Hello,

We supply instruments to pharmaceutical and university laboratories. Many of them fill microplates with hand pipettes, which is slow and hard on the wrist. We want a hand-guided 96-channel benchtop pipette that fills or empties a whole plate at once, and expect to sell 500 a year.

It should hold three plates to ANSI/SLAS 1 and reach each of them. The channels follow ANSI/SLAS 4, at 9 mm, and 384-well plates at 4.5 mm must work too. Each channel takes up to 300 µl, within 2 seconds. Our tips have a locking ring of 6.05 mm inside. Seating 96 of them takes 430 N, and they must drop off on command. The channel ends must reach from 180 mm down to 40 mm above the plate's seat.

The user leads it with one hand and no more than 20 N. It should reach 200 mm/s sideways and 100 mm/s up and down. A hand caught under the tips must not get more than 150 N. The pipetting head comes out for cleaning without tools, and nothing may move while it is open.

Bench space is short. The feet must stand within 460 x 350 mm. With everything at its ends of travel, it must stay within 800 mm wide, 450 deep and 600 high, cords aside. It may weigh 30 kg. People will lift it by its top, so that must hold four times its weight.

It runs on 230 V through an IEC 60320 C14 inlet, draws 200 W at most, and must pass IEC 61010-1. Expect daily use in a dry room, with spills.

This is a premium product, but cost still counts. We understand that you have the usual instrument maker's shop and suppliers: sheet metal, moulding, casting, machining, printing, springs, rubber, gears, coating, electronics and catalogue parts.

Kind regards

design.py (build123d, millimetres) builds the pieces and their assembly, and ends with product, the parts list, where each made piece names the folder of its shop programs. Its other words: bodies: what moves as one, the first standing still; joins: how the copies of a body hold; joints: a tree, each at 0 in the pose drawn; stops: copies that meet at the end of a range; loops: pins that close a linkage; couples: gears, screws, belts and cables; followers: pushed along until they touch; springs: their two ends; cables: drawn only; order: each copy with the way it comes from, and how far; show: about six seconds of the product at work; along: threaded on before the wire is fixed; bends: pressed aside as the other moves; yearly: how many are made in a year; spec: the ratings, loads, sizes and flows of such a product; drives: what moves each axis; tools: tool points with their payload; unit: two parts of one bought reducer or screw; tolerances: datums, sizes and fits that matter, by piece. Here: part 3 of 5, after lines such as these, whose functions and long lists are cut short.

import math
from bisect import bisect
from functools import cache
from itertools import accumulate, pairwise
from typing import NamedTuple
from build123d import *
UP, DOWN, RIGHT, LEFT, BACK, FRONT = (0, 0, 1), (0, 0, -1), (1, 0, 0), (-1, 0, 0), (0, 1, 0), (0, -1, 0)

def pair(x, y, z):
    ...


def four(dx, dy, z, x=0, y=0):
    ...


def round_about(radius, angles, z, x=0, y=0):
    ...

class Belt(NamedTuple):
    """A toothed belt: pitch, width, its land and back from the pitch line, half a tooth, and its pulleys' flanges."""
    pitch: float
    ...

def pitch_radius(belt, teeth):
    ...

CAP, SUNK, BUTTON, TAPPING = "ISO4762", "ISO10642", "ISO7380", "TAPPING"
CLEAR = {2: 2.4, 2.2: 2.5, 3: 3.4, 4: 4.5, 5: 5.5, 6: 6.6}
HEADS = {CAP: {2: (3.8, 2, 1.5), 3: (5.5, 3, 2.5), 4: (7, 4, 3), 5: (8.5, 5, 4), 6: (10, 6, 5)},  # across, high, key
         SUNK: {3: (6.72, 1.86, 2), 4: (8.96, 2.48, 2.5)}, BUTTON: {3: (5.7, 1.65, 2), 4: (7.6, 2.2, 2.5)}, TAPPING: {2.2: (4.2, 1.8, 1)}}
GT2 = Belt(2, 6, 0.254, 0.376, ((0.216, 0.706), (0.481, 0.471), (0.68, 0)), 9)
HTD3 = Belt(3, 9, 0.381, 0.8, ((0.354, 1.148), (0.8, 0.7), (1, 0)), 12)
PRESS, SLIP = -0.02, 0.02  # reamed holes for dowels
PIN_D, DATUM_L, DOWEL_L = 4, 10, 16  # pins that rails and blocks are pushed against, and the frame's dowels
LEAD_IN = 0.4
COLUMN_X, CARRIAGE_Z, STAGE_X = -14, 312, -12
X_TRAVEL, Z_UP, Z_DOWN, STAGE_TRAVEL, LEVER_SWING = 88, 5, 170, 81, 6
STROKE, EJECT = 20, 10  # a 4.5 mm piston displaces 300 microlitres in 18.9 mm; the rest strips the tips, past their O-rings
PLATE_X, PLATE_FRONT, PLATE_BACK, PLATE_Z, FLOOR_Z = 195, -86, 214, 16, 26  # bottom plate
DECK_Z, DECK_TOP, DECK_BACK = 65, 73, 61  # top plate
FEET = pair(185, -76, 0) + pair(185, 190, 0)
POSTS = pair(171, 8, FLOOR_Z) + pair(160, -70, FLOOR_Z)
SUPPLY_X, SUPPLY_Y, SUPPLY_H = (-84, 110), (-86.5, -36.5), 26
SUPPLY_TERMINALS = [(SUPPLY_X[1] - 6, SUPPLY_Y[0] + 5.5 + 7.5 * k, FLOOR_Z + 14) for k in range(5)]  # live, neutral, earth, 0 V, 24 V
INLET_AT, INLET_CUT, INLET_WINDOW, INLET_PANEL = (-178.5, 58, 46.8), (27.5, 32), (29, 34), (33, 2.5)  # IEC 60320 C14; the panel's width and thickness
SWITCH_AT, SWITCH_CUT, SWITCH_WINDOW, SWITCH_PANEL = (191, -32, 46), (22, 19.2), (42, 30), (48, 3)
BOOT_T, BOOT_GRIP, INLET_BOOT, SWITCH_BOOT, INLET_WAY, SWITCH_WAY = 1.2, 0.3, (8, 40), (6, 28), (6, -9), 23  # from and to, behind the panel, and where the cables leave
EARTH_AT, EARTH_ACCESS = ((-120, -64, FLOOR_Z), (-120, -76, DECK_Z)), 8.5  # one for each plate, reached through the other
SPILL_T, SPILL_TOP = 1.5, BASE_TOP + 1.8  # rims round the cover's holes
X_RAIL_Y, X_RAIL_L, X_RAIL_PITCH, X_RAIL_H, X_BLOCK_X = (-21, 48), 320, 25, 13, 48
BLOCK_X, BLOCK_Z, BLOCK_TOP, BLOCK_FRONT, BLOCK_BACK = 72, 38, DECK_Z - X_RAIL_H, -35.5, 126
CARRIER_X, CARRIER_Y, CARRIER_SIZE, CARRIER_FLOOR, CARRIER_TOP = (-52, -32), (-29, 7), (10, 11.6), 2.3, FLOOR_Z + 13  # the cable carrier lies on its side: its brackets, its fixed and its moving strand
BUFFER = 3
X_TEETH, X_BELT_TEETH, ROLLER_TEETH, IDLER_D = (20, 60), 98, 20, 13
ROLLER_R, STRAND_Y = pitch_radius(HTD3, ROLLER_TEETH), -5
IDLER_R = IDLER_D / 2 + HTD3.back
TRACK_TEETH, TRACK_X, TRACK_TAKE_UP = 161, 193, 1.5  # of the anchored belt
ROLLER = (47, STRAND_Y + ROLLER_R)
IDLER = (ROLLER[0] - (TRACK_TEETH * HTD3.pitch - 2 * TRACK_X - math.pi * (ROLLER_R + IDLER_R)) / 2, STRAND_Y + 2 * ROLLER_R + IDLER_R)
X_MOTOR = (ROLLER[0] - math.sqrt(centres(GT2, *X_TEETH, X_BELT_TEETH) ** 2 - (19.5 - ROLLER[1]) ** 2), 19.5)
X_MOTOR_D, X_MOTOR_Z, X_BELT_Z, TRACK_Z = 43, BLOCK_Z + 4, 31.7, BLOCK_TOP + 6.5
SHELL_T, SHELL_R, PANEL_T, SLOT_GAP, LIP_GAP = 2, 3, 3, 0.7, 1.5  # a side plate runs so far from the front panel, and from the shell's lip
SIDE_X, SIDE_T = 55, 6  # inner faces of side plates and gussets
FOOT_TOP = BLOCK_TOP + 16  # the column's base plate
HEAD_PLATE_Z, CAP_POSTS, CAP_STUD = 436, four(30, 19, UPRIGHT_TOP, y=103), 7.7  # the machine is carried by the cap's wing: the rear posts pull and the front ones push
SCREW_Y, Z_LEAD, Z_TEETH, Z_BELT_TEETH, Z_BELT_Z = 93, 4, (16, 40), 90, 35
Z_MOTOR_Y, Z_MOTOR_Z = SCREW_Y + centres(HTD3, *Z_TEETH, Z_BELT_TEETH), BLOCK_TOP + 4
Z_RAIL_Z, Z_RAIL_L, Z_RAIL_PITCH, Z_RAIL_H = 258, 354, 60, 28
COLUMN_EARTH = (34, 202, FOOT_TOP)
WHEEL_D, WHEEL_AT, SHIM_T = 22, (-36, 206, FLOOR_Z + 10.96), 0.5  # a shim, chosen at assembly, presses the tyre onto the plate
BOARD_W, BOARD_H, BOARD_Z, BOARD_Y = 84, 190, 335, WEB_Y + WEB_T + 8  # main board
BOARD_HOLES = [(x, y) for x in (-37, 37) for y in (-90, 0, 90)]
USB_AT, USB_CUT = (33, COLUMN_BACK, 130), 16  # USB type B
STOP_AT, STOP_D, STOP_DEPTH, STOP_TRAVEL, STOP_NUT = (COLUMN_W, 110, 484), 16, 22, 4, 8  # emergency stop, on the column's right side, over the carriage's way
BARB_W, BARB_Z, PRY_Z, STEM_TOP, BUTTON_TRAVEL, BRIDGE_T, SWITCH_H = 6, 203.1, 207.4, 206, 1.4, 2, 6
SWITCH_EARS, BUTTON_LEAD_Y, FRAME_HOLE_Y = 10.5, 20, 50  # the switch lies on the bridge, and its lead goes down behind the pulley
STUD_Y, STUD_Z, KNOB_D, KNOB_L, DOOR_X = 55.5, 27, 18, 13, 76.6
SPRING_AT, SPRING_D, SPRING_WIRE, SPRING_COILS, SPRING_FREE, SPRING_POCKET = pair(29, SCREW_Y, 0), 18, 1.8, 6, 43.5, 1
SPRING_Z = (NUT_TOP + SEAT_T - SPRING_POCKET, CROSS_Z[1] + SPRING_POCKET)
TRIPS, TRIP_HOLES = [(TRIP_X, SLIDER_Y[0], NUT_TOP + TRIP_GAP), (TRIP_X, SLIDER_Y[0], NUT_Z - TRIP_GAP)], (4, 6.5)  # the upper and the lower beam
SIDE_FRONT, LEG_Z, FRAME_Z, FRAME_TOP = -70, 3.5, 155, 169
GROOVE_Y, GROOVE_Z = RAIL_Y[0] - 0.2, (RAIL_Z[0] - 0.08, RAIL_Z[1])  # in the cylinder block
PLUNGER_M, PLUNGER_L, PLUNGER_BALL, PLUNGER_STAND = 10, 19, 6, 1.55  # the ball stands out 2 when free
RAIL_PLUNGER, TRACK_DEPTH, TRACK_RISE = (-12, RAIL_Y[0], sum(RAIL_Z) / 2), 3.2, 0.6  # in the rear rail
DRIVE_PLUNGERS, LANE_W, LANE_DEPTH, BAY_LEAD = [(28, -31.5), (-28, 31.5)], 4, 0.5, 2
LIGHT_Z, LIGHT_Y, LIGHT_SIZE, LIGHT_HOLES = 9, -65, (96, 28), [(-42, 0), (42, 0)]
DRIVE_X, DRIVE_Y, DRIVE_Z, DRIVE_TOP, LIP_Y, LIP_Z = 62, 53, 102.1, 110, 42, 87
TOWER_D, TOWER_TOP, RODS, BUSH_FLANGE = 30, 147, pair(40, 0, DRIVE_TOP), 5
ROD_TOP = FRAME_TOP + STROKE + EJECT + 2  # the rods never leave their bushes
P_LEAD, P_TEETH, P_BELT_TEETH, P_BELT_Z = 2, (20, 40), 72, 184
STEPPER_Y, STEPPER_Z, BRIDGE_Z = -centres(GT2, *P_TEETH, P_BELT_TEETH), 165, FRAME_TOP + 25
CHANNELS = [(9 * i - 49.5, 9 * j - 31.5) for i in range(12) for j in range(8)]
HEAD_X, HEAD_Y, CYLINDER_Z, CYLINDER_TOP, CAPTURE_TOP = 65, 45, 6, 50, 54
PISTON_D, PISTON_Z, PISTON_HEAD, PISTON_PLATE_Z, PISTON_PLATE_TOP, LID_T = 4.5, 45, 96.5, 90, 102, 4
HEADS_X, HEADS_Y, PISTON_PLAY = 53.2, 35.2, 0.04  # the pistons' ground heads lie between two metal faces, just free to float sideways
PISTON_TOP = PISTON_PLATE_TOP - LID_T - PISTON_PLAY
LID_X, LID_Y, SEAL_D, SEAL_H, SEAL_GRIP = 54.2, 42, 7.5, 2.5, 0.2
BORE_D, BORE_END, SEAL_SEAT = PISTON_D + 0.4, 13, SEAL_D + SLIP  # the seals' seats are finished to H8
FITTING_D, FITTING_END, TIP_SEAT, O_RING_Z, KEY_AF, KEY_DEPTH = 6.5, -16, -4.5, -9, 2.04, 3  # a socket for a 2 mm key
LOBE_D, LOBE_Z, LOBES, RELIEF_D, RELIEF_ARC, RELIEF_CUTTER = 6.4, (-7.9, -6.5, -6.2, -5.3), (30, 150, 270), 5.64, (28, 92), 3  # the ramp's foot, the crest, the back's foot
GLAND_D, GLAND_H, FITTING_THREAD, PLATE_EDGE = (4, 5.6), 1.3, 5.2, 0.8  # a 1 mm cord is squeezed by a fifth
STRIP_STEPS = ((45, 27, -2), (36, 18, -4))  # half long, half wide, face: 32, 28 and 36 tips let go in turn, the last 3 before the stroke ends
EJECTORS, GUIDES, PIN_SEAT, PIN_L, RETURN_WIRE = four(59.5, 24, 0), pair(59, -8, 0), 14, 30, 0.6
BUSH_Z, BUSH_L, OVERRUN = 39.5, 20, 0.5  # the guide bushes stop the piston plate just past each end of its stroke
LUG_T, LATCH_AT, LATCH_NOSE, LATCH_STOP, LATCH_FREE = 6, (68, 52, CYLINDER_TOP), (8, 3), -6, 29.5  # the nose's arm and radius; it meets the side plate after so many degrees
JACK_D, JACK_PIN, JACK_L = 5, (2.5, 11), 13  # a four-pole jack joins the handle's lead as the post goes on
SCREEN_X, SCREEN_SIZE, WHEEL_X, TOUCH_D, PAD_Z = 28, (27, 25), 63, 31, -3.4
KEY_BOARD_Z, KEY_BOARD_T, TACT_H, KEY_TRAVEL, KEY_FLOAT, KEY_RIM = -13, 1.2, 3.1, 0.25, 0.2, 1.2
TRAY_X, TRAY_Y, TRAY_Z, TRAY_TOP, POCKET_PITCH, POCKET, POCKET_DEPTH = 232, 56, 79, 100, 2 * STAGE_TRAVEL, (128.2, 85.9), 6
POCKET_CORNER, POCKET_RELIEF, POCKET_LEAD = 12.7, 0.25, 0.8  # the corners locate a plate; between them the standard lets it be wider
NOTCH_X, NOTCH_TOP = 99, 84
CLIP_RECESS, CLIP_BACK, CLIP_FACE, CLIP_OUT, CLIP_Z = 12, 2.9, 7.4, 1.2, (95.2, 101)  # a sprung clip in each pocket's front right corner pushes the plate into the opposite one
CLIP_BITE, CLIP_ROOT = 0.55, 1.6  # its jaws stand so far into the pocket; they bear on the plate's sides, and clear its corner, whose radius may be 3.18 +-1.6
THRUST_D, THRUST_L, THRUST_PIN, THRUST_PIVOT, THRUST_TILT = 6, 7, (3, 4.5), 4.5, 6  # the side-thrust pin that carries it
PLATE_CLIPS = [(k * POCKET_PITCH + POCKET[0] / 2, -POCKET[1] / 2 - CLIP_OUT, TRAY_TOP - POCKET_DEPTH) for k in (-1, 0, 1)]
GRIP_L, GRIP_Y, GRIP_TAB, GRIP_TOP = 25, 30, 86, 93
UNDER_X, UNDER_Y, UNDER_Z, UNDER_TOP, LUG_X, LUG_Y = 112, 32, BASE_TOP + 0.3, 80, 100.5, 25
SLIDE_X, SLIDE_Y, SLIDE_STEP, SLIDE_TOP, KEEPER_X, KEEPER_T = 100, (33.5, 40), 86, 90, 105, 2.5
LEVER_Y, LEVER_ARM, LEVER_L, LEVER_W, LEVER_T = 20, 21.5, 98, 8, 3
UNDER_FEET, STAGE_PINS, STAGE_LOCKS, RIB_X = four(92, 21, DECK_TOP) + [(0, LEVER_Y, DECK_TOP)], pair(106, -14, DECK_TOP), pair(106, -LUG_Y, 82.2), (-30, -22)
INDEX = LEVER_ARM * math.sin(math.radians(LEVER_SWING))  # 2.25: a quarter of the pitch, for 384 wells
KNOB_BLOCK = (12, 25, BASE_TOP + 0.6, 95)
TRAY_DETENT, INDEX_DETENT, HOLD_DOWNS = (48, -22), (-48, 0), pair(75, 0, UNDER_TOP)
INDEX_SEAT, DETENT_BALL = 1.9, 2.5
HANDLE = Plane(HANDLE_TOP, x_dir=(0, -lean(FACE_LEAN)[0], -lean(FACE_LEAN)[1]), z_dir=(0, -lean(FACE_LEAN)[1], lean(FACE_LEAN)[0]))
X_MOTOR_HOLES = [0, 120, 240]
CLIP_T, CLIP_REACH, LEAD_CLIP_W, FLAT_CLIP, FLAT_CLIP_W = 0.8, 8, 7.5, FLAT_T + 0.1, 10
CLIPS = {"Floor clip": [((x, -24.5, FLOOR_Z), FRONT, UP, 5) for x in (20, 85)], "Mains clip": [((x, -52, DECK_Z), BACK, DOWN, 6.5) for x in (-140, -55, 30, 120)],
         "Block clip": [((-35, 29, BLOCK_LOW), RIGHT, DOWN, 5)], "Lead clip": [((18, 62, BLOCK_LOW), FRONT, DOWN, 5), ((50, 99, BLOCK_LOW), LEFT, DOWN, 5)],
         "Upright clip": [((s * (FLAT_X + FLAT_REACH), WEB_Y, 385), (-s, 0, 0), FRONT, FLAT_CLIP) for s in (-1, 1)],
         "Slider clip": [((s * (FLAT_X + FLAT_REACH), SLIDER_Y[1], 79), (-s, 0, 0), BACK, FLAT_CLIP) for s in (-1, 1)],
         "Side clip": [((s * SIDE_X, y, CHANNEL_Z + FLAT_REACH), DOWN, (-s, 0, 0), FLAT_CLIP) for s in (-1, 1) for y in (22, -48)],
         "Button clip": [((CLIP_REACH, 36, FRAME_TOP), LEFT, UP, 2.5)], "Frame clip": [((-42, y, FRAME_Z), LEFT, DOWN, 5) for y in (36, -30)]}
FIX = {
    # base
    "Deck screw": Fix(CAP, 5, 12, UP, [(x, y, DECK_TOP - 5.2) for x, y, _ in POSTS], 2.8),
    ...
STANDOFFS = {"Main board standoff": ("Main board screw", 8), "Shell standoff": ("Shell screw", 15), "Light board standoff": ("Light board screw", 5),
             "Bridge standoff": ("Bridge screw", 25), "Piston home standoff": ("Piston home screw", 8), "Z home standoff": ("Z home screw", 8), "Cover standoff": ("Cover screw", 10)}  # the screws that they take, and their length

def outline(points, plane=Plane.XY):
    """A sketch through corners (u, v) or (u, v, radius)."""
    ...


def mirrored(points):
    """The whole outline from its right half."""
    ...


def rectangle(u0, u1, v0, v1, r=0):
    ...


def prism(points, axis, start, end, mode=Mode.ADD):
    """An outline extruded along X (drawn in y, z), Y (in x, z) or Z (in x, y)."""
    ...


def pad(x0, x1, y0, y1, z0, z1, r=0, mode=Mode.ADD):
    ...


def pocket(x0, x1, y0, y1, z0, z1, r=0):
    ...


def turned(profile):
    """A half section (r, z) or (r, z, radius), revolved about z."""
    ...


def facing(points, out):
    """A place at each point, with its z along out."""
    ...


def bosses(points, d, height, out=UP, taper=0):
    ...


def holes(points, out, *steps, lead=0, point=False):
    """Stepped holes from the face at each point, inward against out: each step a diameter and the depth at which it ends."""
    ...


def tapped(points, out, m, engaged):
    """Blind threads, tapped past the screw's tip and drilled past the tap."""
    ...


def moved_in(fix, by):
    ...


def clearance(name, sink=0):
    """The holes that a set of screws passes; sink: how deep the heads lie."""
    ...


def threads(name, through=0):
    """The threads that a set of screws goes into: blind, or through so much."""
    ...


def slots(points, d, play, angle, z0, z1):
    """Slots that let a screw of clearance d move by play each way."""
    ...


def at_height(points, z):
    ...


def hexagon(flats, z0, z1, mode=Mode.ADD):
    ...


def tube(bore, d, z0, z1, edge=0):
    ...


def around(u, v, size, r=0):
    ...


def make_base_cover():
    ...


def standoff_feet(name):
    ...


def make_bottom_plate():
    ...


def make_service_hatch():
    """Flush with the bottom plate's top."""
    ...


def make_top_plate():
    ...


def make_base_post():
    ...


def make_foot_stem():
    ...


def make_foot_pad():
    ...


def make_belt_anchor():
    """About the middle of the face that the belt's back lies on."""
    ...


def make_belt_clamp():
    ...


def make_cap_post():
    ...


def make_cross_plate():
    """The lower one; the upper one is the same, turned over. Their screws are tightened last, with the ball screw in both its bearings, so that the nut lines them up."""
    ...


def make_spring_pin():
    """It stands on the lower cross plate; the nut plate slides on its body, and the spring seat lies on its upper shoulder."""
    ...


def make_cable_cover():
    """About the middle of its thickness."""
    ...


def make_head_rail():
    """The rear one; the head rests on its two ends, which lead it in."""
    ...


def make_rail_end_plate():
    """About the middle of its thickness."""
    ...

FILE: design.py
def make_drive_lip():
    """The rear one; its ledge hooks under the piston plate, and leads it in."""
    x = SIDE_X - 1
    with BuildPart() as lip:
        pad(-x, x, HEAD_Y + 0.3, DRIVE_Y, LIP_Z, DRIVE_Z)
        prism(mirrored([(x, LIP_Z), (x, PISTON_PLATE_Z - BAY_LEAD), (x - 3 * BAY_LEAD, PISTON_PLATE_Z)]), "Y", LIP_Y, HEAD_Y + 0.3)
        threads("Lip screw")
    return lip.part


def make_nut_tower():
    r = TOWER_D / 2
    with BuildPart() as tower:
        add(turned([(5, DRIVE_TOP - 2), (6.6, DRIVE_TOP - 2), (6.99, DRIVE_TOP - 1.6), (6.99, DRIVE_TOP), (r, DRIVE_TOP), (r, TOWER_TOP - 0.5), (r - 0.5, TOWER_TOP), (7.41, TOWER_TOP), (7.01, TOWER_TOP - 0.4), (7.01, TOWER_TOP - 13), (5, TOWER_TOP - 13)]))
        threads("Piston nut screw")
        threads("Tower screw")
    return tower.part


def make_guide_rod():
    with BuildPart() as rod:
        add(tube(0, 8, DRIVE_TOP - 3, ROD_TOP, LEAD_IN))
        tapped([(0, 0, DRIVE_TOP - 3)], DOWN, 4, 7.1)
    return rod.part


def chamfered(x, y, c):
    return mirrored([(x - c, -y), (x, c - y), (x, y - c), (x - c, y)])


def plunger_track(side):
    """The line (x, z) of the vee that a rail's plunger runs in: the ball is free in it until it rises, and then bears on its lower flank."""
    x, _, z = RAIL_PLUNGER
    return [(-HEAD_X - 4, z), (side * x - 4, z), (side * x - 1, z + TRACK_RISE), (HEAD_X + 4, z + TRACK_RISE)]

def make_cylinder_block():
    tall, floor = CYLINDER_TOP - CYLINDER_Z, GROOVE_Y
    with BuildPart() as block:
        prism(chamfered(HEAD_X, HEAD_Y, 2), "Z", CYLINDER_Z, CYLINDER_TOP)
        for s in (-1, 1):  # grooves for the rails
            prism(rectangle(s * floor, s * 50, *GROOVE_Z), "X", -HEAD_X, HEAD_X, Mode.SUBTRACT)
            for (x0, z0), (x1, z1) in pairwise(plunger_track(s)):
                vee = outline([(s * (floor - TRACK_DEPTH), z0), (s * floor, z0 - TRACK_DEPTH), (s * floor, z0 + TRACK_DEPTH)], Plane.YZ.offset(x0))
                extrude(vee, amount=math.hypot(x1 - x0, z1 - z0), dir=Vector(x1 - x0, 0, z1 - z0).normalized(), mode=Mode.SUBTRACT)
        for x, y, _ in EJECTORS:  # pockets for the return springs
            slots([(x + math.copysign(5, x), y)], 9, 5, 0, PIN_SEAT, CYLINDER_TOP)
        holes(at_height(EJECTORS, PIN_SEAT), UP, (4.1, PIN_SEAT - CYLINDER_Z))
        holes(at_height(GUIDES, CYLINDER_TOP), UP, (9 + PRESS, CYLINDER_TOP - BUSH_Z), (7.4, tall), lead=0.3)
        holes(at_height(CHANNELS, CYLINDER_TOP), UP, (SEAL_SEAT, SEAL_H), (BORE_D, CYLINDER_TOP - BORE_END), lead=0.3)
        holes(at_height(CHANNELS, CYLINDER_Z), DOWN, (GLAND_D[1], GLAND_H), (5, BORE_END - CYLINDER_Z), lead=0.2)  # M5 in a 4.2 hole, up to where the bore ends
        threads("Capture plate screw")
        threads("Lug screw")
    return block.part


def make_capture_plate():
    with BuildPart() as plate:
        pad(-LID_X, LID_X, -LID_Y, LID_Y, CYLINDER_TOP, CAPTURE_TOP, 4)
        holes(at_height(CHANNELS, CAPTURE_TOP), UP, (PISTON_D + 0.4, CAPTURE_TOP - CYLINDER_TOP))
        clearance("Capture plate screw")
    return plate.part


def plunger_lanes():
    """The drive plate's plungers run free in these until the head is nearly home."""
    for x, y in DRIVE_PLUNGERS:
        start, end = -HEAD_X - LANE_W, x - 1.5 - LANE_W / 2
        slots([((start + end) / 2, y)], LANE_W, (end - start) / 2, 0, PISTON_PLATE_TOP - LANE_DEPTH, PISTON_PLATE_TOP)


def make_piston_plate():
    seat = PISTON_PLATE_TOP - LID_T
    with BuildPart() as plate:
        prism(chamfered(HEAD_X, HEAD_Y, 4), "Z", PISTON_PLATE_Z, PISTON_PLATE_TOP)
        chamfer(plate.edges().filter_by(Plane.XY), PLATE_EDGE)  # it leads in between the drive plate and its lips
        pocket(-LID_X - 0.2, LID_X + 0.2, -LID_Y - 0.2, LID_Y + 0.2, seat, PISTON_PLATE_TOP, 3.2)
        pocket(-HEADS_X, HEADS_X, -HEADS_Y, HEADS_Y, PISTON_HEAD, seat, 3.2)
        holes(at_height(CHANNELS, PISTON_HEAD), UP, (PISTON_D + 0.3, PISTON_HEAD - PISTON_PLATE_Z))  # the pistons float sideways, so that their seals centre them
        plunger_lanes()
        threads("Piston cover screw", seat - PISTON_PLATE_Z)
        clearance("Head post screw")
        holes(at_height(GUIDES + EJECTORS, PISTON_PLATE_Z), DOWN, (6.1, 2))
    return plate.part


def make_piston_cover():
    with BuildPart() as lid:
        pad(-LID_X, LID_X, -LID_Y, LID_Y, PISTON_PLATE_TOP - LID_T, PISTON_PLATE_TOP, 4)
        clearance("Piston cover screw")
        plunger_lanes()
    return lid.part


def make_piston():
    r, top = PISTON_D / 2, PISTON_TOP
    with BuildPart() as piston:
        add(turned([(0, PISTON_Z), (r - 0.3, PISTON_Z), (r, PISTON_Z + 0.8), (r, PISTON_HEAD), (r + 0.75, PISTON_HEAD), (r + 0.75, top), (0, top)]))
    return piston.part


def make_tip_fitting():
    """M5 into the block, by a key in its nose; one O-ring seals it there. A tip is centred by the cone, seals on the other, and snaps over three lobes against the shoulder."""
    r, (neck, nose), z, w, top = FITTING_D / 2, [d / 2 for d in GLAND_D], O_RING_Z, GLAND_H / 2, CYLINDER_Z + GLAND_H + FITTING_THREAD
    bead, (start, end) = zip((nose, LOBE_D / 2, LOBE_D / 2, nose), LOBE_Z), RELIEF_ARC
    with BuildPart() as fitting:
        add(turned([(1, FITTING_END), (2.1, FITTING_END), (2.4, FITTING_END + 2.5), (nose, z - 1.4), (nose, z - w), (neck, z - w), (neck, z + w), (nose, z + w), *bead, (nose, TIP_SEAT), (r, TIP_SEAT),
                    (r, CYLINDER_Z), (neck, CYLINDER_Z), (neck, CYLINDER_Z + GLAND_H), (2.5, CYLINDER_Z + GLAND_H), (2.5, top - 0.5), (2, top), (1, top)]))
        with BuildSketch(Plane.XY.offset(LOBE_Z[0])):  # three reliefs leave the lobes of the bead
            for lobe in LOBES:
                with BuildLine(mode=Mode.PRIVATE):
                    arc = CenterArc((0, 0), (RELIEF_D + RELIEF_CUTTER) / 2, lobe + start, end - start)
                SlotArc(arc, RELIEF_CUTTER)
        extrude(amount=LOBE_Z[-1] - LOBE_Z[0], mode=Mode.SUBTRACT)
        with BuildSketch(Plane.XY.offset(FITTING_END)):
            RegularPolygon(KEY_AF / 2, 6, major_radius=False)
        extrude(amount=KEY_DEPTH, mode=Mode.SUBTRACT)
    return fitting.part


def make_stripper_plate():
    with BuildPart() as plate:
        prism(chamfered(HEAD_X, 42, 5), "Z", 0, CYLINDER_Z)
        for x, y, z in STRIP_STEPS:
            pad(-x, x, -y, y, z, 0, 2)
        holes(at_height(CHANNELS, CYLINDER_Z), UP, (FITTING_D + 0.3, CYLINDER_Z - STRIP_STEPS[-1][2]))
        holes(at_height(EJECTORS, CYLINDER_Z), UP, (3, CYLINDER_Z))
        holes(at_height(GUIDES, CYLINDER_Z), UP, (7.4, CYLINDER_Z))  # for the stop screws
    return plate.part


def head_post(d, bottom):
    with BuildPart(mode=Mode.PRIVATE) as post:
        add(tube(0, d, bottom, PISTON_PLATE_Z + 2, LEAD_IN))
        tapped([(0, 0, PISTON_PLATE_Z + 2)], UP, 3, 6)
    return post.part


def make_guide_post():
    with BuildPart() as post:
        add(head_post(5.95, BUSH_Z - OVERRUN))
        tapped([(0, 0, BUSH_Z - OVERRUN)], DOWN, 4, FIX["Stop screw"].length)
    return post.part


def make_ejector_post():
    return head_post(6, CYLINDER_Z + PIN_L + 3 + STROKE)


def make_return_spring():
    return tube(6 - 2 * RETURN_WIRE, 6, 0, CYLINDER_Z + PIN_L - PIN_SEAT)


def make_weight_spring():
    return tube(SPRING_D - 2 * SPRING_WIRE, SPRING_D, 0, SPRING_Z[1] - SPRING_Z[0])


def make_head_lug():
    with BuildPart() as lug:
        prism(rectangle(29.5, 62, 16, CYLINDER_TOP, 2), "X", HEAD_X, HEAD_X + LUG_T)
        holes([(HEAD_X + LUG_T, STUD_Y, STUD_Z)], RIGHT, (5.5, LUG_T), lead=0.6)
        clearance("Lug screw")
        tapped([LATCH_AT], UP, 3, 3.5)
        holes([(LATCH_AT[0], LATCH_AT[1] + LATCH_STOP, CYLINDER_TOP)], UP, (2 + PRESS, 4), point=True)
    return lug.part


def make_latch_lever():
    """About its pivot. Swung out, its nose bears on the side plate and draws the head 4 mm, off its plungers; at 90 degrees its tooth meets the stop pin."""
    arm, r = LATCH_NOSE
    tooth = [(-4.3, 4), (-6.6, 2.2), (-6.6, 1), (-4.3, 1)]
    with BuildPart() as lever:
        prism([(-4.3, -4.2, 4), (1, -4.2), (1, -34, 6), (-3, -40, 4), (-3, -52, 4), (7, -52, 4), (7, 1, 6), (r, arm - 2, 2), (r, arm + r, r - 0.1), (-r, arm + r, r - 0.1), (-r, arm - 2, 2), *tooth], "Z", 0, 1.5)
        holes([(0, 0, 1.5)], UP, (4.2, 1.5))
    return lever.part


# ---------------------------------------------------------------- stage
def make_tray():
    floor, end, (long, wide), places = TRAY_TOP - POCKET_DEPTH, UNDER_X + STAGE_TRAVEL, POCKET, (-POCKET_PITCH, 0, POCKET_PITCH)
    with BuildPart() as tray:
        pad(-TRAY_X, TRAY_X, -TRAY_Y, TRAY_Y, TRAY_Z, TRAY_TOP, 6)
        for x in places:
            prism(around(x, 0, POCKET), "Z", floor, TRAY_TOP, Mode.SUBTRACT)
        chamfer(tray.faces().sort_by(Axis.Z)[-1].inner_wires().edges(), POCKET_LEAD)
        for x in places:
            for size in ((long + 2 * POCKET_RELIEF, wide - 2 * POCKET_CORNER + 2), (long - 2 * POCKET_CORNER + 2, wide + 2 * POCKET_RELIEF)):
                prism(around(x, 0, size, 3.2), "Z", floor, TRAY_TOP, Mode.SUBTRACT)
            holes(four(long / 2 - 1.6, wide / 2 - 1.6, TRAY_TOP, x), UP, (6.6, POCKET_DEPTH))  # corner reliefs
            prism(around(x, 0, (56, wide + 15), 3.5), "Z", floor + 1, TRAY_TOP, Mode.SUBTRACT)  # for the fingers
        chamfer(tray.faces().sort_by(Axis.Z)[-1].outer_wire().edges(), 1)
        holes([(x + 32, -26, floor) for x in places], UP, (2.8, 2), point=True)  # blind, so that a spill stays in its pocket
        for x, y, _ in PLATE_CLIPS:
            prism(around(x - 2, y + 2, (CLIP_RECESS, CLIP_RECESS), 3.2), "Z", floor, TRAY_TOP, Mode.SUBTRACT)
        holes(PLATE_CLIPS, UP, (THRUST_D + PRESS, floor - SLIDE_STEP))
        pocket(-end, end, -50, 50, TRAY_Z, SLIDE_STEP, 6.5)
        pocket(-end, end, -SLIDE_Y[1], SLIDE_Y[1], SLIDE_STEP, SLIDE_TOP, 6.5)
        pocket(-NOTCH_X, NOTCH_X, -TRAY_Y, -45, TRAY_Z, NOTCH_TOP)
        for s in (-1, 1):
            pocket(s * (TRAY_X - 24), s * (TRAY_X + 10), -GRIP_Y - 4, GRIP_Y + 4, TRAY_Z, GRIP_TAB, 6.5)
        holes([(TRAY_DETENT[0] + k * STAGE_TRAVEL, TRAY_DETENT[1], SLIDE_TOP) for k in (-1, 0, 1)], DOWN, (1.8, 0.3), point=True)
        threads("Keeper screw")
        threads("Grip screw")
    return tray.part


def make_plate_clip():
    """About its pin; a plate slides down the chamfer of its two jaws, and pushes each back by up to 0.4."""
    x, y = -CLIP_BITE, CLIP_OUT + CLIP_BITE
    with BuildPart() as clip:
        prism([(CLIP_BACK, -CLIP_BACK, 2.6), (CLIP_BACK, CLIP_FACE, 1.8), (x, CLIP_FACE, 1), (x, y, CLIP_ROOT), (-CLIP_FACE, y, 1), (-CLIP_FACE, -CLIP_BACK, 3)], "Z", *CLIP_Z)
        chamfer(clip.edges().group_by(Axis.Z)[-1], POCKET_LEAD)
        holes([(0, 0, CLIP_Z[0])], DOWN, (THRUST_PIN[0] + 0.1, TRAY_TOP - POCKET_DEPTH + THRUST_PIN[1] - CLIP_Z[0]))
    return clip.part


def make_grip():
    """The right one."""
    end = TRAY_X + GRIP_L
    half = [(TRAY_X - 23.9, GRIP_Y + 3.9, 7), (TRAY_X + 1.5, GRIP_Y + 3.9, 2), (TRAY_X + 9, GRIP_Y - 3.5, 8), (end - 8, GRIP_Y, 4), (end, GRIP_Y, 2.5)]
    with BuildPart() as grip:
        prism(half + [(x, -y, r) for x, y, r in reversed(half)], "Z", TRAY_Z, GRIP_TOP)
        pocket(0, end - 6, -40, 40, GRIP_TAB, GRIP_TOP)
        clearance("Grip screw")
    return grip.part


def make_keeper():
    """The rear right one."""
    with BuildPart() as strip:
        pad(KEEPER_X - 76, KEEPER_X + 76, SLIDE_Y[0] + 0.8, 49.7, SLIDE_STEP - KEEPER_T, SLIDE_STEP, 2)
        clearance("Keeper screw")
    return strip.part


def make_underplate():
    roof = SPILL_TOP + 0.3
    with BuildPart() as plate:
        pad(-UNDER_X, UNDER_X, -UNDER_Y, UNDER_Y, UNDER_Z, UNDER_TOP, 2)
        for s in (-1, 1):  # lugs stop the tray, and are locked on the base's pins by a key through the tray's notch
            pad(s * LUG_X, s * UNDER_X, -LUG_Y, LUG_Y, UNDER_TOP, SLIDE_TOP - 2, 2)
        pad(*RIB_X, 2 - UNDER_Y, UNDER_Y - 2, UNDER_TOP, UNDER_TOP + LEVER_T, 2)  # guides the index slide, which is free to grow each way from it
        for x, y, _ in UNDER_FEET:  # room for the cover's rims
            prism(around(x, y, (19, 19), 8), "Z", UNDER_Z, roof, Mode.SUBTRACT)
        for x, y, _ in STAGE_PINS:
            prism(around(x + math.copysign(4, x), y, (20, 12), 4), "Z", UNDER_Z, roof, Mode.SUBTRACT)
        bosses(UNDER_FEET, 12, roof - DECK_TOP)
        holes(at_height(STAGE_PINS[:1], roof), DOWN, (6.1, SLIDE_TOP - roof), lead=LEAD_IN)
        slots(STAGE_PINS[1:], 6.1, 0.3, 0, UNDER_Z, SLIDE_TOP)
        holes(STAGE_LOCKS, FRONT, (4, LUG_Y + STAGE_PINS[0][1]))
        holes([(0, LEVER_Y, UNDER_TOP)], UP, (5 + PRESS, UNDER_TOP - DECK_TOP), lead=0.3)
        holes(HOLD_DOWNS, UP, (3, UNDER_TOP - UNDER_Z))
        holes([(INDEX_DETENT[0], INDEX_DETENT[1] + k * INDEX, UNDER_TOP) for k in (-1, 0, 1)], UP, (INDEX_SEAT, 0.3), point=True)
    return plate.part


def make_index_slide():
    with BuildPart() as slide:
        prism(mirrored([(SLIDE_Y[0], UNDER_TOP), (SLIDE_Y[0], SLIDE_STEP + 0.15), (SLIDE_Y[1] - 0.1, SLIDE_STEP + 0.15), (SLIDE_Y[1] - 0.1, SLIDE_TOP)]), "X", -SLIDE_X, SLIDE_X)
        pocket(-16, 34, -50, 30, UNDER_TOP, UNDER_TOP + LEVER_T + 0.3, 6.5)  # the lever lies in it
        pocket(RIB_X[0] - 0.04, RIB_X[1] + 0.04, -50, 50, UNDER_TOP, UNDER_TOP + LEVER_T + 0.3)
        slots([(LEVER_ARM, LEVER_Y)], 5.06, 1, 0, UNDER_TOP, SLIDE_TOP)
        slots(HOLD_DOWNS, 4.6, INDEX - 0.3, 90, UNDER_TOP, SLIDE_TOP)
        slots(HOLD_DOWNS, 7.8, INDEX, 90, UNDER_TOP + 5.9, SLIDE_TOP)
        holes(at_height([TRAY_DETENT, INDEX_DETENT], SLIDE_TOP), UP, (4, SLIDE_TOP - UNDER_TOP))
    return slide.part


def make_index_lever():
    """About its pivot."""
    w = LEVER_W / 2
    with BuildPart() as lever:
        prism([(-w, -LEVER_L, 2), (w, -LEVER_L, 2), (w, 20 - LEVER_L), (6.5, -6, 5), (LEVER_ARM + 6, -6, 5), (LEVER_ARM + 6, 6, 5), (-6.5, 6, 5), (-6.5, -6), (-w, 20 - LEVER_L)], "Z", UNDER_TOP, UNDER_TOP + LEVER_T)
        holes([(0, 0, UNDER_TOP)], DOWN, (5.1, LEVER_T))
        holes([(LEVER_ARM, 0, UNDER_TOP)], DOWN, (5 + PRESS, LEVER_T))
        clearance("Index knob screw")
    return lever.part


def make_index_knob():
    wide, long, z0, z1 = KNOB_BLOCK
    front = -LEVER_L - 6.5
    with BuildPart() as knob:
        pad(-wide / 2, wide / 2, front, front + long, z0, z1, 1.5)
        pocket(-LEVER_W / 2 - 0.05, LEVER_W / 2 + 0.05, -LEVER_L - 0.2, 0, z0, UNDER_TOP + LEVER_T, 2)
        threads("Index knob screw")
    return knob.part


# ---------------------------------------------------------------- boards
def bare_board(corners, thickness, mounting, d):
    with BuildPart(mode=Mode.PRIVATE) as board:
        prism(corners, "Z", 0, thickness)
        holes(at_height(mounting, thickness), UP, (d, thickness))
    return board.part


def main_board_outline():
    return around(0, 0, (BOARD_W, BOARD_H))


def light_board_outline():
    return around(0, 0, LIGHT_SIZE)


def key_board_outline():
    half = [(42, 16.5), (81, 16.5), (88, 9.5), (105.5, 9.5)]
    return half + [(x, -y) for x, y in reversed(half)]


KEY_BOARD_HOLES = [p[:2] for p in FIX["Handle screw"].at[:2] + FIX["Key board screw"].at]


def make_main_board():
    return bare_board(main_board_outline(), 1.6, BOARD_HOLES, 3.2)


def make_light_board():
    return bare_board(light_board_outline(), 1.6, LIGHT_HOLES, 3.2)


def make_key_board():
    return bare_board(key_board_outline(), KEY_BOARD_T, KEY_BOARD_HOLES, 2.4)


# ---------------------------------------------------------------- bought parts
@cache
def screw(kind, m, length):
    d, k, flats = HEADS[kind][m]
    r, tip = m / 2, [(0, -length), (0.38 * m, -length), (m / 2, 0.12 * m - length)]
    if kind == SUNK:
        profile, top = tip + [(r, -k), (d / 2, 0), (0, 0)], 0
    elif kind == CAP:
        profile, top = tip + [(r, 0), (d / 2, 0), (d / 2, 0.9 * k), (0.45 * d, k), (0, k)], k
    else:
        profile, top = tip + [(r, 0), (d / 2, 0), (d / 2, 0.25 * k), (0.4 * d, 0.7 * k), (0.25 * d, k), (0, k)], k
    with BuildPart(mode=Mode.PRIVATE) as part:
        add(turned(profile))
        hexagon(flats, top - 0.55 * k, top, Mode.SUBTRACT)
    return part.part


def screws(link, name):
    fix = FIX[name]
    return [link * place * screw(*fix[:3]) for place in facing(fix.at, fix.out)]


def standoffs(link, name):
    fix, length = FIX[STANDOFFS[name][0]], STANDOFFS[name][1]
    with BuildPart() as part:
        hexagon(5.5 if fix.m == 3 else 7, 0, length)
        add(tube(0, fix.m, -6, 0))
        holes([(0, 0, length)], UP, (fix.m, min(length - 0.4, 7)))
    return [link * place * part.part for place in facing(standoff_feet(name), fix.out)]


def set_screw(m, length):
    with BuildPart() as part:
        add(tube(0, m, -length, 0, m / 10))
        hexagon(m / 2, -0.5 * m, 0, Mode.SUBTRACT)
    return part.part


def shoulder_screw(length, thread):
    with BuildPart() as part:
        add(turned([(0, -thread), (1.5, -thread), (1.5, 0), (2, 0), (2, length), (3.5, length), (3.5, length + 3), (0, length + 3)]))
        hexagon(2, length + 1.5, length + 3, Mode.SUBTRACT)
    return part.part


def lock_nut(m, flats, high):
    with BuildPart() as part:
        hexagon(flats, 0, high)
        add(turned([(m / 2, 0), (flats / 2, 0), (flats, high / 2), (flats / 2, high), (m / 2, high)]), mode=Mode.INTERSECT)
    return part.part


def dowel(d, length):
    return tube(0, d, 0, length, d / 10)


def rings(bore, d, width):
    """A ball bearing's inner ring, and its outer ring with the balls' room."""
    split = bore + 0.32 * (d - bore)
    return tube(bore, split, 0, width), tube(split + 0.6, d, 0, width, 0.3)


def buffer(d):
    return turned([(0, -BUFFER), (0.42 * d, -BUFFER), (d / 2, 0), (0, 0)])


def o_ring():
    with BuildPart() as ring:
        Torus(2.5, 0.5)
    return ring.part


def rail_section(wide, high, play):
    w, n = wide / 2 + play, 0.4 * wide + play
    return mirrored([(w, -play), (w, 0.45 * high), (n, 0.58 * high), (n, 0.68 * high), (w, 0.8 * high), (w, high + play)])


def profile_rail(wide, high, length, pitch, count, hole, head, sink):
    with BuildPart() as rail:
        prism(rail_section(wide, high, 0), "X", -length / 2, length / 2)
        holes([(pitch * (k - (count - 1) / 2), 0, high) for k in range(count)], UP, (head, sink), (hole, high))
    return rail.part


def rail_block(rail_w, rail_h, high, gap, wide, length, steel, pitch, m, deep):
    with BuildPart() as block:
        pad(-steel / 2, steel / 2, -wide / 2, wide / 2, gap, high)
        pad(-length / 2, length / 2, 0.4 - wide / 2, wide / 2 - 0.4, gap, high - 0.5)
        prism(rail_section(rail_w, rail_h, 0.04), "X", -length, length, Mode.SUBTRACT)
        holes(four(pitch / 2, pitch / 2, high), UP, (m, deep))
    return block.part


def ball_screw(d, length, journal, journal_l, end, end_l, far=0):
    """From the shoulder at its fixed bearings; the drive end has a flat, and the far journal slides in its bearing."""
    low = -journal_l - end_l
    with BuildPart() as part:
        add(tube(0, d, 0, length, 0.3))
        add(tube(0, journal, -journal_l, 0))
        add(turned([(0, low), (end / 2 - 0.4, low), (end / 2, low + 0.4), (end / 2, -journal_l), (0, -journal_l)]))
        pocket(end / 2 - 0.5, end, -end, end, low, -journal_l)
        if far:
            add(turned([(0, length), (journal / 2 - 0.01, length), (journal / 2 - 0.01, length + far - 0.5), (journal / 2 - 0.5, length + far), (0, length + far)]))
    return part.part


def ball_nut(d, body_d, length, flange_d, flange_t, flats, circle, angles, hole):
    with BuildPart() as nut:
        add(tube(d + 0.4, flange_d, -flange_t, 0))
        pad(-flange_d, flange_d, -flats / 2, flats / 2, -flange_t, 0, mode=Mode.INTERSECT)
        holes(round_about(circle / 2, angles, 0), UP, (hole, flange_t))
        add(turned([(d / 2 + 0.2, 0), (body_d / 2, 0), (body_d / 2, length - flange_t - 0.6), (body_d / 2 - 0.6, length - flange_t), (d / 2 + 0.2, length - flange_t)]))
    return nut.part


def ball_bush():
    with BuildPart() as bush:
        add(tube(8.04, 15, -40, 0, 0.4))
        prism(mirrored([(3, -16, 3), (10.5, 0, 14), (3, 16, 3)]), "Z", 0, BUSH_FLANGE)
        holes([(0, 0, BUSH_FLANGE)], UP, (8.04, BUSH_FLANGE))
        holes([(0, y, BUSH_FLANGE) for y in (-12, 12)], UP, (CLEAR[3], BUSH_FLANGE))
    return bush.part


def motor_shaft(length):
    with BuildPart() as shaft:
        add(tube(0, 5, -7, length, 0.3))
        pocket(2, 3, -3, 3, max(length - 16, 1.2), length)
    return shaft.part


def square_motor(length, extras=()):
    """Frame 42, with its flange on z = 0; extras: the brake and encoder behind it."""
    with BuildPart() as motor:
        prism(chamfered(21, 21, 4.5), "Z", -length, 0)
        add(tube(0, 22, 0, 2))
        for d, long in extras:
            add(tube(0, d, -length - long, -length))
            length += long
        holes([(0, 0, 2)], UP, (5.1, 9.2))
        holes(four(15.5, 15.5, 0), UP, (3, 4.5))
    return motor.part


def flat_motor():
    with BuildPart() as motor:
        add(tube(0, X_MOTOR_D, -21, 0, 0.6))
        add(tube(0, 17, 0, 1))
        holes([(0, 0, 1)], UP, (5.1, 8.2))
        holes(round_about(14, X_MOTOR_HOLES, 0), UP, (3, 4.5))
    return motor.part


def track_stud(m, pin, width, flange):
    """A track roller's stud, from the face that it is screwed into."""
    with BuildPart() as stud:
        add(turned([(0, -8), (m / 2, -8), (m / 2, 0), (pin / 2 + 1.5, 0), (pin / 2 + 1.5, flange), (pin / 2, flange), (pin / 2, flange + width + 0.1), (pin / 2 + 1.5, flange + width + 0.1), (pin / 2 + 1.5, flange + width + 1), (0, flange + width + 1)]))
        hexagon(3, flange + width - 2, flange + width + 1, Mode.SUBTRACT)
    return stud.part


def along(start, heading, legs, s, h):
    """The point s along a run of legs (length, radius; 0 is straight, + turns left), and h to its left."""
    (x, y), a = start, heading
    for length, radius in legs:
        step = min(s, length)
        if radius:
            x, y, a = x + radius * (math.sin(a + step / radius) - math.sin(a)), y - radius * (math.cos(a + step / radius) - math.cos(a)), a + step / radius
        else:
            x, y = x + step * math.cos(a), y + step * math.sin(a)
        s -= step
    return x - h * math.sin(a), y + h * math.cos(a)


def loop(belt, teeth, small, large):
    """The pitch line of an endless belt, counter-clockwise from the small pulley."""
    r1, r2, c = pitch_radius(belt, teeth[0]), pitch_radius(belt, teeth[1]), math.dist(small, large)
    a = math.asin((r2 - r1) / c)
    heading = math.atan2(large[1] - small[1], large[0] - small[0]) - a
    return (small[0] + r1 * math.sin(heading), small[1] - r1 * math.cos(heading)), heading, [(c * math.cos(a), 0), (r2 * (math.pi + 2 * a), r2), (c * math.cos(a), 0), (r1 * (math.pi - 2 * a), r1)]


def belt_teeth(belt, run):
    return [(k + 0.5) * belt.pitch for k in range(round(sum(length for length, _ in run[2]) / belt.pitch))]


def timing_belt(belt, run, endless=True):
    flank = [(-u, belt.land + h) for u, h in reversed(belt.tooth)] + [(u, belt.land + h) for u, h in belt.tooth]
    face = [along(*run, s + u, h) for s in belt_teeth(belt, run) for u, h in flank]
    marks = [0, *accumulate(length for length, _ in run[2])]
    with BuildPart() as part:
        with BuildSketch():
            with BuildLine():
                for a, b, (_, radius) in zip(marks, marks[1:], run[2]):
                    ends = [along(*run, s, -belt.back) for s in (a, (a + b) / 2, b)]
                    ThreePointArc(*ends) if radius else Line(ends[0], ends[2])
                if not endless:
                    Polyline(along(*run, 0, -belt.back), along(*run, 0, belt.land), *face, along(*run, marks[-1], belt.land), along(*run, marks[-1], -belt.back))
            make_face()
            if endless:
                Polygon(*face, align=None, mode=Mode.SUBTRACT)
        extrude(amount=belt.width / 2, both=True)
    return part.part


X_RUN = loop(GT2, X_TEETH, X_MOTOR, ROLLER)
Z_RUN = loop(HTD3, Z_TEETH, (0, Z_MOTOR_Y), (0, SCREW_Y))
P_RUN = loop(GT2, P_TEETH, (0, STEPPER_Y), (0, 0))
TRACK_RUN = (-TRACK_X, STRAND_Y), 0, [(TRACK_X + COLUMN_X + ROLLER[0], 0), (math.pi * ROLLER_R, ROLLER_R), (ROLLER[0] - IDLER[0], 0), (math.pi * IDLER_R, -IDLER_R), (TRACK_X - COLUMN_X - IDLER[0], 0)]


class Pulley(NamedTuple):
    """A flanged pulley in its link: the belt and its run, teeth, bore, hub (across, long; + is above), its place, and the way that its set screw points."""
    belt: Belt
    run: tuple
    teeth: int
    bore: float
    hub: tuple
    at: tuple
    turn: float = 0
    shift: float = 0

    def screw_z(self):
        return math.copysign(self.belt.flange / 2 + abs(self.hub[1]) / 2, self.hub[1]) if abs(self.hub[1]) > 4 else 0

    def place(self):
        return Pos(self.at) * Rot(0, 0, self.turn)

    def screw_place(self):
        return self.place() * Pos(self.bore / 2 + 3.5, 0, self.screw_z()) * Rot(0, 90, 0)


PULLEYS = {
    "X motor pulley": Pulley(GT2, X_RUN, X_TEETH[0], 5, (16, 4.5), (*X_MOTOR, X_BELT_Z)),
    "X reduction pulley": Pulley(GT2, X_RUN, X_TEETH[1], 6, (8, BLOCK_Z - X_BELT_Z - GT2.flange / 2), (*ROLLER, X_BELT_Z)),
    "Drive roller": Pulley(HTD3, TRACK_RUN, ROLLER_TEETH, 6, (8, -0.5), (*ROLLER, TRACK_Z), shift=COLUMN_X),
    "Z motor pulley": Pulley(HTD3, Z_RUN, Z_TEETH[0], 5, (14, 6), (0, Z_MOTOR_Y, Z_BELT_Z)),
    "Z screw pulley": Pulley(HTD3, Z_RUN, Z_TEETH[1], 6, (18, 6), (0, SCREW_Y, Z_BELT_Z)),
    "Stepper pulley": Pulley(GT2, P_RUN, P_TEETH[0], 5, (16, -7), (0, STEPPER_Y, P_BELT_Z), -90),
    "Piston screw pulley": Pulley(GT2, P_RUN, P_TEETH[1], 5, (16, -7), (0, 0, P_BELT_Z), 90),
}


def pulley(name):
    p = PULLEYS[name]
    belt, half = p.belt, p.belt.flange / 2
    r, deep, wide = pitch_radius(belt, p.teeth) - belt.land, belt.tooth[0][1] + 0.1, belt.tooth[-1][0] + 0.02
    centre = (p.at[0] + p.shift, p.at[1])
    x, y = min((along(*p.run, s, 0) for s in belt_teeth(belt, p.run)), key=lambda q: math.dist(q, centre))  # a tooth of the belt that is in mesh
    first = math.degrees(math.atan2(y - centre[1], x - centre[0])) - p.turn
    with BuildPart() as part:
        with BuildSketch():
            Circle(r)
            with PolarLocations(r, p.teeth, first):
                Polygon((0.2, wide), (-0.6 * deep, 0.8 * wide), (-deep, 0.4 * wide), (-deep, -0.4 * wide), (-0.6 * deep, -0.8 * wide), (0.2, -wide), align=None, mode=Mode.SUBTRACT)
        extrude(amount=half - 1, both=True)
        for z in (-half, half - 1):
            add(tube(0, 2 * r + 3.7, z, z + 1))
        add(tube(0, p.hub[0], *sorted((math.copysign(half, p.hub[1]), math.copysign(half, p.hub[1]) + p.hub[1]))))
        holes([(0, 0, 20)], UP, (p.bore, 40))
        holes([(30, 0, p.screw_z())], RIGHT, (3, 30))
    return part.part


def optical_switch():
    """About its screw hole; it looks along -x."""
    with BuildPart() as part:
        pad(-12, 4, -4, 4, 0, 6, 1)
        holes([(0, 0, 6)], UP, (CLEAR[3], 6))
        holes([(-12, y, 3) for y in (-1.8, 1.8)], LEFT, (2.4, 0.5))
    return part.part


def fork_switch():
    """About the point of its base that lies under the beam, where its lead leaves; its flange points to +y."""
    across, along = TRIP_HOLES
    with BuildPart() as part:
        pad(-6.5, 6.5, -3, 3, 0, 10)
        pocket(-3, 3, -3, 3, 2.5, 10)
        pad(-6.5, 6.5, 3, along + 2.5, 0, 2.5)
        holes(pair(across, along, 2.5), UP, (CLEAR[2], 2.5))
    return part.part


def power_supply():
    (x0, x1), (y0, y1) = SUPPLY_X, SUPPLY_Y
    with BuildPart() as part:
        pad(x0, x1, y0, y1, FLOOR_Z, FLOOR_Z + SUPPLY_H)
        holes(at_height(SUPPLY_TERMINALS, FLOOR_Z + SUPPLY_H), UP, (4.6, 9))  # its terminals' screws lie deep in their cover
        holes([(x1, y, z) for _, y, z in SUPPLY_TERMINALS], RIGHT, (4.6, 6))
        holes(moved_in(FIX["Supply screw"], 5), DOWN, (3, 4))
    return part.part

def snap_body(cut, flange, rim, depth, panel):
    """A body that snaps into a panel's cut-out, from z = 0."""
    with BuildPart(mode=Mode.PRIVATE) as part:
        prism(around(0, 0, flange, 1), "Z", 0, rim)
        prism(around(0, 0, (cut[0] - 0.1, cut[1] - 0.1), 1), "Z", -depth, 0)
        prism(mirrored([(cut[1] / 2 - 0.1, -panel - 2.5), (cut[1] / 2 + 0.5, -panel - 0.1)]), "X", -3, 3)
    return part.part


def mains_inlet():
    with BuildPart() as part:
        add(snap_body(INLET_CUT, (31, 36), 3, 24, INLET_PANEL[1]))
        prism([(x, y + 5) for x, y in mirrored([(12, -8), (12, 3), (7, 8)])], "Z", -14, 3, Mode.SUBTRACT)
        pocket(-11, 11, -14, -6.5, 2.5, 3)  # the fuse drawer
        for x, y in ((-7, 1), (7, 1), (0, 9)):
            pad(x - 0.4, x + 0.4, y - 3.15, y + 3.15, -32, -24)
    return part.part


def boot(cut, start, end):
    """An insulating boot, stretched over a snap-in body; it covers the tabs and their receptacles."""
    inner = [size - BOOT_GRIP for size in cut]
    with BuildPart(mode=Mode.PRIVATE) as part:
        prism(around(0, 0, [size + 2 * BOOT_T for size in inner], 1 + BOOT_T), "Z", -end, -start)
        prism(around(0, 0, inner, 1), "Z", BOOT_T - end, -start, Mode.SUBTRACT)
    return part.part


def boot_tie(cut, start):
    """A cable tie, drawn tight round a boot's mouth."""
    inner, near, far = [size - BOOT_GRIP + 2 * BOOT_T - 0.1 for size in cut], -start - 1.5, -start - 4
    with BuildPart() as part:
        prism(around(0, 0, [size + 2 for size in inner], 2 + BOOT_T), "Z", far, near)
        prism(around(0, 0, inner, 1 + BOOT_T), "Z", far, near, Mode.SUBTRACT)
        pad(-2.25, 2.25, inner[1] / 2, inner[1] / 2 + 3.5, far - 1, near + 1, 0.5)
    return part.part


def inlet_boot():
    with BuildPart() as part:
        add(boot(INLET_CUT, *INLET_BOOT))
        prism(around(*INLET_WAY, (10, 7), 3.4), "Z", -INLET_BOOT[1], BOOT_T - INLET_BOOT[1], Mode.SUBTRACT)
    return part.part


def switch_boot():
    with BuildPart() as part:
        add(boot(SWITCH_CUT, *SWITCH_BOOT))
        prism(around(0, -SWITCH_WAY, (13, 7), 3.4), "X", -SWITCH_CUT[0], 0, Mode.SUBTRACT)
    return part.part


def mains_plug():
    with BuildPart() as part:
        prism([(x, y + 5) for x, y in mirrored([(11.98, -7.98), (11.98, 3), (7, 7.98)])], "Z", -14, 3.2)
        loft([outline(around(0, 5, size, 4), Plane.XY.offset(z)) for z, size in ((3.2, (27, 19)), (24, (25, 17)), (36, (12, 12)), (52, (9, 9)))], ruled=True)
    return part.part


def rocker_housing():
    with BuildPart() as part:
        add(snap_body(SWITCH_CUT, (24, 21), 2, 12.5, SWITCH_PANEL[1]))
        pocket(-9.6, 9.6, -8, 8, -4, 2)
        for x, y, _ in four(5.5, 3.5, 0):
            pad(x - 2.4, x + 2.4, y - 0.4, y + 0.4, -20, -12.5)
    return part.part


def rocker():
    with BuildPart() as part:
        prism([(-7, 0.5), (0, -2), (7, -1), (7, 2.4), (0, 3.4, 12), (-7, 5.2)], "X", -9.56, 9.56)
    return part.part


def usb_socket():
    with BuildPart() as part:
        add(snap_body((USB_CUT, USB_CUT), (19, 19), 1.5, 18, SHELL_T))
        prism(mirrored([(4.2, -3.9), (4.2, 2.4), (2.8, 3.9)]), "Z", -8, 1.5, Mode.SUBTRACT)
    return part.part


def emergency_stop():
    """From the panel's face, with the yellow ring under its head; its lead leaves at the end."""
    with BuildPart() as part:
        add(turned([(0, -STOP_DEPTH), (STOP_D / 2, -STOP_DEPTH), (STOP_D / 2, 0), (18, 0), (18, 2), (0, 2)]))
        holes([(0, 0, 2)], UP, (10.06, 12.5))
    return part.part


def emergency_stop_head():
    """Pressed in, it ends on the yellow ring."""
    under = 2 + STOP_TRAVEL
    return turned([(0, -6), (5, -6), (5, under), (15, under), (15, 11), (12, 16), (0, 17)])


def push_switch():
    """With two ears; its lead leaves at the back."""
    with BuildPart() as part:
        pad(-7.5, 7.5, -7.5, 7.5, 0, SWITCH_H, 1)
        pad(-SWITCH_EARS - 2.5, SWITCH_EARS + 2.5, -3, 3, 0, 3, 2)
        holes(pair(SWITCH_EARS, 0, 3), UP, (CLEAR[2], 3))
        holes([(0, 0, SWITCH_H)], UP, (4.06, SWITCH_H - 0.6))
    return part.part


def cup_seal():
    r, outer = PISTON_D / 2, SEAL_D / 2
    return turned([(r - SEAL_GRIP, 0), (r + 0.3, 0), (r + 0.5, 1.7), (outer - 0.4, 1.7), (outer - 0.3, 0), (outer + SEAL_GRIP, 0), (outer, 1.2), (outer, SEAL_H), (r + 0.05, SEAL_H), (r + 0.05, 1.2)])


def ring_terminal():
    with BuildPart() as part:
        add(tube(4.3, 8, 0, 0.8))
        pad(3, 9, -2, 2, 0, 0.8)
        bosses([(8, 0, 2.2)], 4.4, 10, RIGHT)
    return part.part


def cable_clip(d, wide=0):
    """About its screw; the cable runs along y. wide: what a flat clip has more, for leads side by side."""
    r = d / 2 + CLIP_T
    with BuildPart() as part:
        pad(-4, CLIP_REACH, -3, 3, 0, 2 * CLIP_T)
        prism(around(CLIP_REACH + wide / 2, r, (2 * r + wide, 2 * r), r - 0.2), "Y", -3, 3)
        holes([(x, -3, r) for x in {CLIP_REACH, CLIP_REACH + wide}], FRONT, (d, 6))
        if wide:
            pocket(CLIP_REACH, CLIP_REACH + wide, -3, 3, CLIP_T, CLIP_T + d)
        holes([(0, 0, 0)], DOWN, (CLEAR[3], 2 * CLIP_T))
    return part.part


def clips(link, name, d, wide=0):
    return [link * Plane(p, x_dir=way, z_dir=out).location * cable_clip(d, wide) for p, way, out, bore in CLIPS[name] if bore == d]


def carrier_bracket():
    """A channel on its floor, which the carrier's last link hangs in."""
    long, (wide, high) = CARRIER_X[1] - CARRIER_X[0], CARRIER_SIZE
    with BuildPart() as part:
        prism(around(0, 0, (long, wide)), "Z", 0, high)
        prism(around(0, 0, (long, wide - 3)), "Z", CARRIER_FLOOR, high, Mode.SUBTRACT)
        holes(pair(5, 0, CARRIER_FLOOR), UP, (CLEAR[3], CARRIER_FLOOR), lead=(HEADS[SUNK][3][0] - CLEAR[3]) / 2)
    return part.part


def jack_plug():
    d, long = JACK_PIN
    return turned([(0, -long), (d / 2 - 0.5, -long), (d / 2, 1 - long), (d / 2, 0), (JACK_D / 2, 0), (JACK_D / 2, JACK_L), (0, JACK_L)])


def jack_socket():
    with BuildPart() as part:
        add(tube(0, JACK_D, -JACK_L, 0))
        holes([(0, 0, 0)], UP, (JACK_PIN[0] + 0.1, JACK_PIN[1] + 0.5), lead=LEAD_IN)
    return part.part


def head_plunger():
    with BuildPart() as part:
        add(tube(0, PLUNGER_M, 0, PLUNGER_L, 0.8))
        with Locations((0, 0, PLUNGER_BALL / 2 - PLUNGER_STAND)):
            Sphere(PLUNGER_BALL / 2)
        hexagon(5, PLUNGER_L - 4, PLUNGER_L, Mode.SUBTRACT)
    return part.part


def display():
    with BuildPart() as part:
        prism(around(SCREEN_X, 0, (31, 30), 1), "Z", PAD_Z - 2.5, PAD_Z)
        prism(around(SCREEN_X, 0, (SCREEN_SIZE[0] - 0.2, SCREEN_SIZE[1] - 0.2), 1), "Z", PAD_Z, -0.3)
    return part.part


def touch_wheel():
    r = TOUCH_D / 2
    return turned([(6, PAD_Z - 1), (r + 1, PAD_Z - 1), (r + 1, PAD_Z), (r, PAD_Z), (r, 0.3), (r - 1, 0.4), (7, -0.3), (6, -0.3)])


def tact_switch():
    with BuildPart() as part:
        pad(-2.25, 2.25, -2.25, 2.25, 0, TACT_H - KEY_TRAVEL)
        holes([(0, 0, TACT_H - KEY_TRAVEL)], UP, (2.46, 1))
    return part.part


def gauge():
    with BuildPart() as part:
        pad(-2.5, 2.5, -4, 4, 0, 0.2)
    return part.part


def plunger_body():
    with BuildPart() as part:
        add(tube(0, 4, -9, 0, 0.3))
        holes([(0, 0, 0)], UP, (2.56, 3))
        pocket(-0.3, 0.3, -3, 3, -9, -8.3)
    return part.part


def thrust_sleeve():
    with BuildPart() as part:
        add(tube(0, THRUST_D + 0.05, -THRUST_L, 0, 0.3))  # over its ribs, which bite into the bore
        holes([(0, 0, 0)], UP, (4.56, THRUST_PIVOT + 2.28))
    return part.part


def thrust_pin():
    with BuildPart() as part:
        add(tube(0, THRUST_PIN[0], -THRUST_PIVOT, THRUST_PIN[1], 0.3))
        with Locations((0, 0, -THRUST_PIVOT)):
            Sphere(2.25)
    return part.part


def ball(d):
    with BuildPart() as part:
        Sphere(d / 2)
    return part.part


# ---------------------------------------------------------------- assembly
BASE, COLUMN, CARRIAGE = Pos(), Pos(COLUMN_X, 0, 0), Pos(COLUMN_X, 0, CARRIAGE_Z)
GRIP = CARRIAGE * HANDLE.location
TRAY, LEVER = Pos(STAGE_X, 0, 0), Pos(0, LEVER_Y, 0)
OVER, ROUND = Rot(180, 0, 0), Rot(0, 0, 180)
ON_BACK = lambda at: Plane(at, x_dir=LEFT, z_dir=BACK).location
ON_FRONT = lambda at, x_dir: Plane(at, x_dir=x_dir, z_dir=FRONT).location
ON_RIGHT = lambda at: Plane(at, x_dir=BACK, z_dir=RIGHT).location
Z_SCREW_L, P_SCREW_L = HEAD_PLATE_Z - FOOT_TOP - 1, FRAME_Z - PISTON_PLATE_TOP - 1

if __name__ == "__main__":
    x_rail, x_block = profile_rail(12, 8, X_RAIL_L, X_RAIL_PITCH, 13, 3.5, 6, 4.5), rail_block(12, 8, X_RAIL_H, 3, 27, 45.4, 32.4, 20, 3, 3.5)
    z_rail, z_block = profile_rail(15, 15, Z_RAIL_L, Z_RAIL_PITCH, 6, 4.5, 7.5, 5.3), rail_block(15, 15, Z_RAIL_H, 4.3, 34, 61.4, 39.4, 26, 4, 5)
    ring_686, ring_608, ring_706 = rings(6, 13, 5), rings(8, 22, 7), rings(6, 17, 6)
    stem, foot, post, anchor, clamp, cap_post = make_foot_stem(), make_foot_pad(), make_base_post(), make_belt_anchor(), make_belt_clamp(), make_cap_post()
    cross, head_rail, end_plate, lip, rod = make_cross_plate(), make_head_rail(), make_rail_end_plate(), make_drive_lip(), make_guide_rod()
    piston, fitting, seal, ring = make_piston(), make_tip_fitting(), cup_seal(), o_ring()
    guide, ejector, return_spring, spring_pin = make_guide_post(), make_ejector_post(), make_return_spring(), make_spring_pin()
    weight_spring, bracket, datum, frame_dowel, presser = make_weight_spring(), carrier_bracket(), dowel(PIN_D, DATUM_L), dowel(PIN_D, DOWEL_L), head_plunger()
    grip, keeper, sensor, trip, grub, bush, foil = make_grip(), make_keeper(), optical_switch(), fork_switch(), set_screw(3, 4), ball_bush(), gauge()
    tact, plunger, ejector_pin, hold_down = tact_switch(), plunger_body(), shoulder_screw(PIN_L, 4.5), shoulder_screw(6, 3.5)
    cable_cover, plate_clip, sleeve, clip_pin = make_cable_cover(), make_plate_clip(), thrust_sleeve(), thrust_pin()
    barrel, thin_nut, flat_clips = tube(0, 5, -21.4, 3.6, 0.3), lock_nut(5, 7, 2.5), lambda link, name: clips(link, name, FLAT_CLIP, FLAT_CLIP_W)
    earths = [Pos(EARTH_AT[0]) * ROUND, Pos(EARTH_AT[1]) * ROUND * OVER, COLUMN * Pos(COLUMN_EARTH) * Rot(0, 0, -90)]
    in_column = lambda name: COLUMN * PULLEYS[name].place() * pulley(name)
    in_carriage = lambda name: CARRIAGE * PULLEYS[name].place() * pulley(name)
    wheel_at, switch_at = COLUMN * ON_BACK((WHEEL_AT[0], WHEEL_AT[1] - 6, WHEEL_AT[2])), ON_RIGHT(SWITCH_AT)
    assembly = Compound(children=[
        BASE * make_bottom_plate(),  # Bottom plate-1
        BASE * make_service_hatch(),  # Service hatch-1
        BASE * make_top_plate(),  # Top plate-1
        BASE * make_base_cover(),  # Base cover-1
        *[Pos(p) * post for p in POSTS],  # Base post
        *[Pos(p) * stem for p in FEET],  # Foot stem
        *[Pos(p) * foot for p in FEET],  # Foot pad
        *[Pos(0, y, DECK_Z) * OVER * x_rail for y in X_RAIL_Y],  # X rail
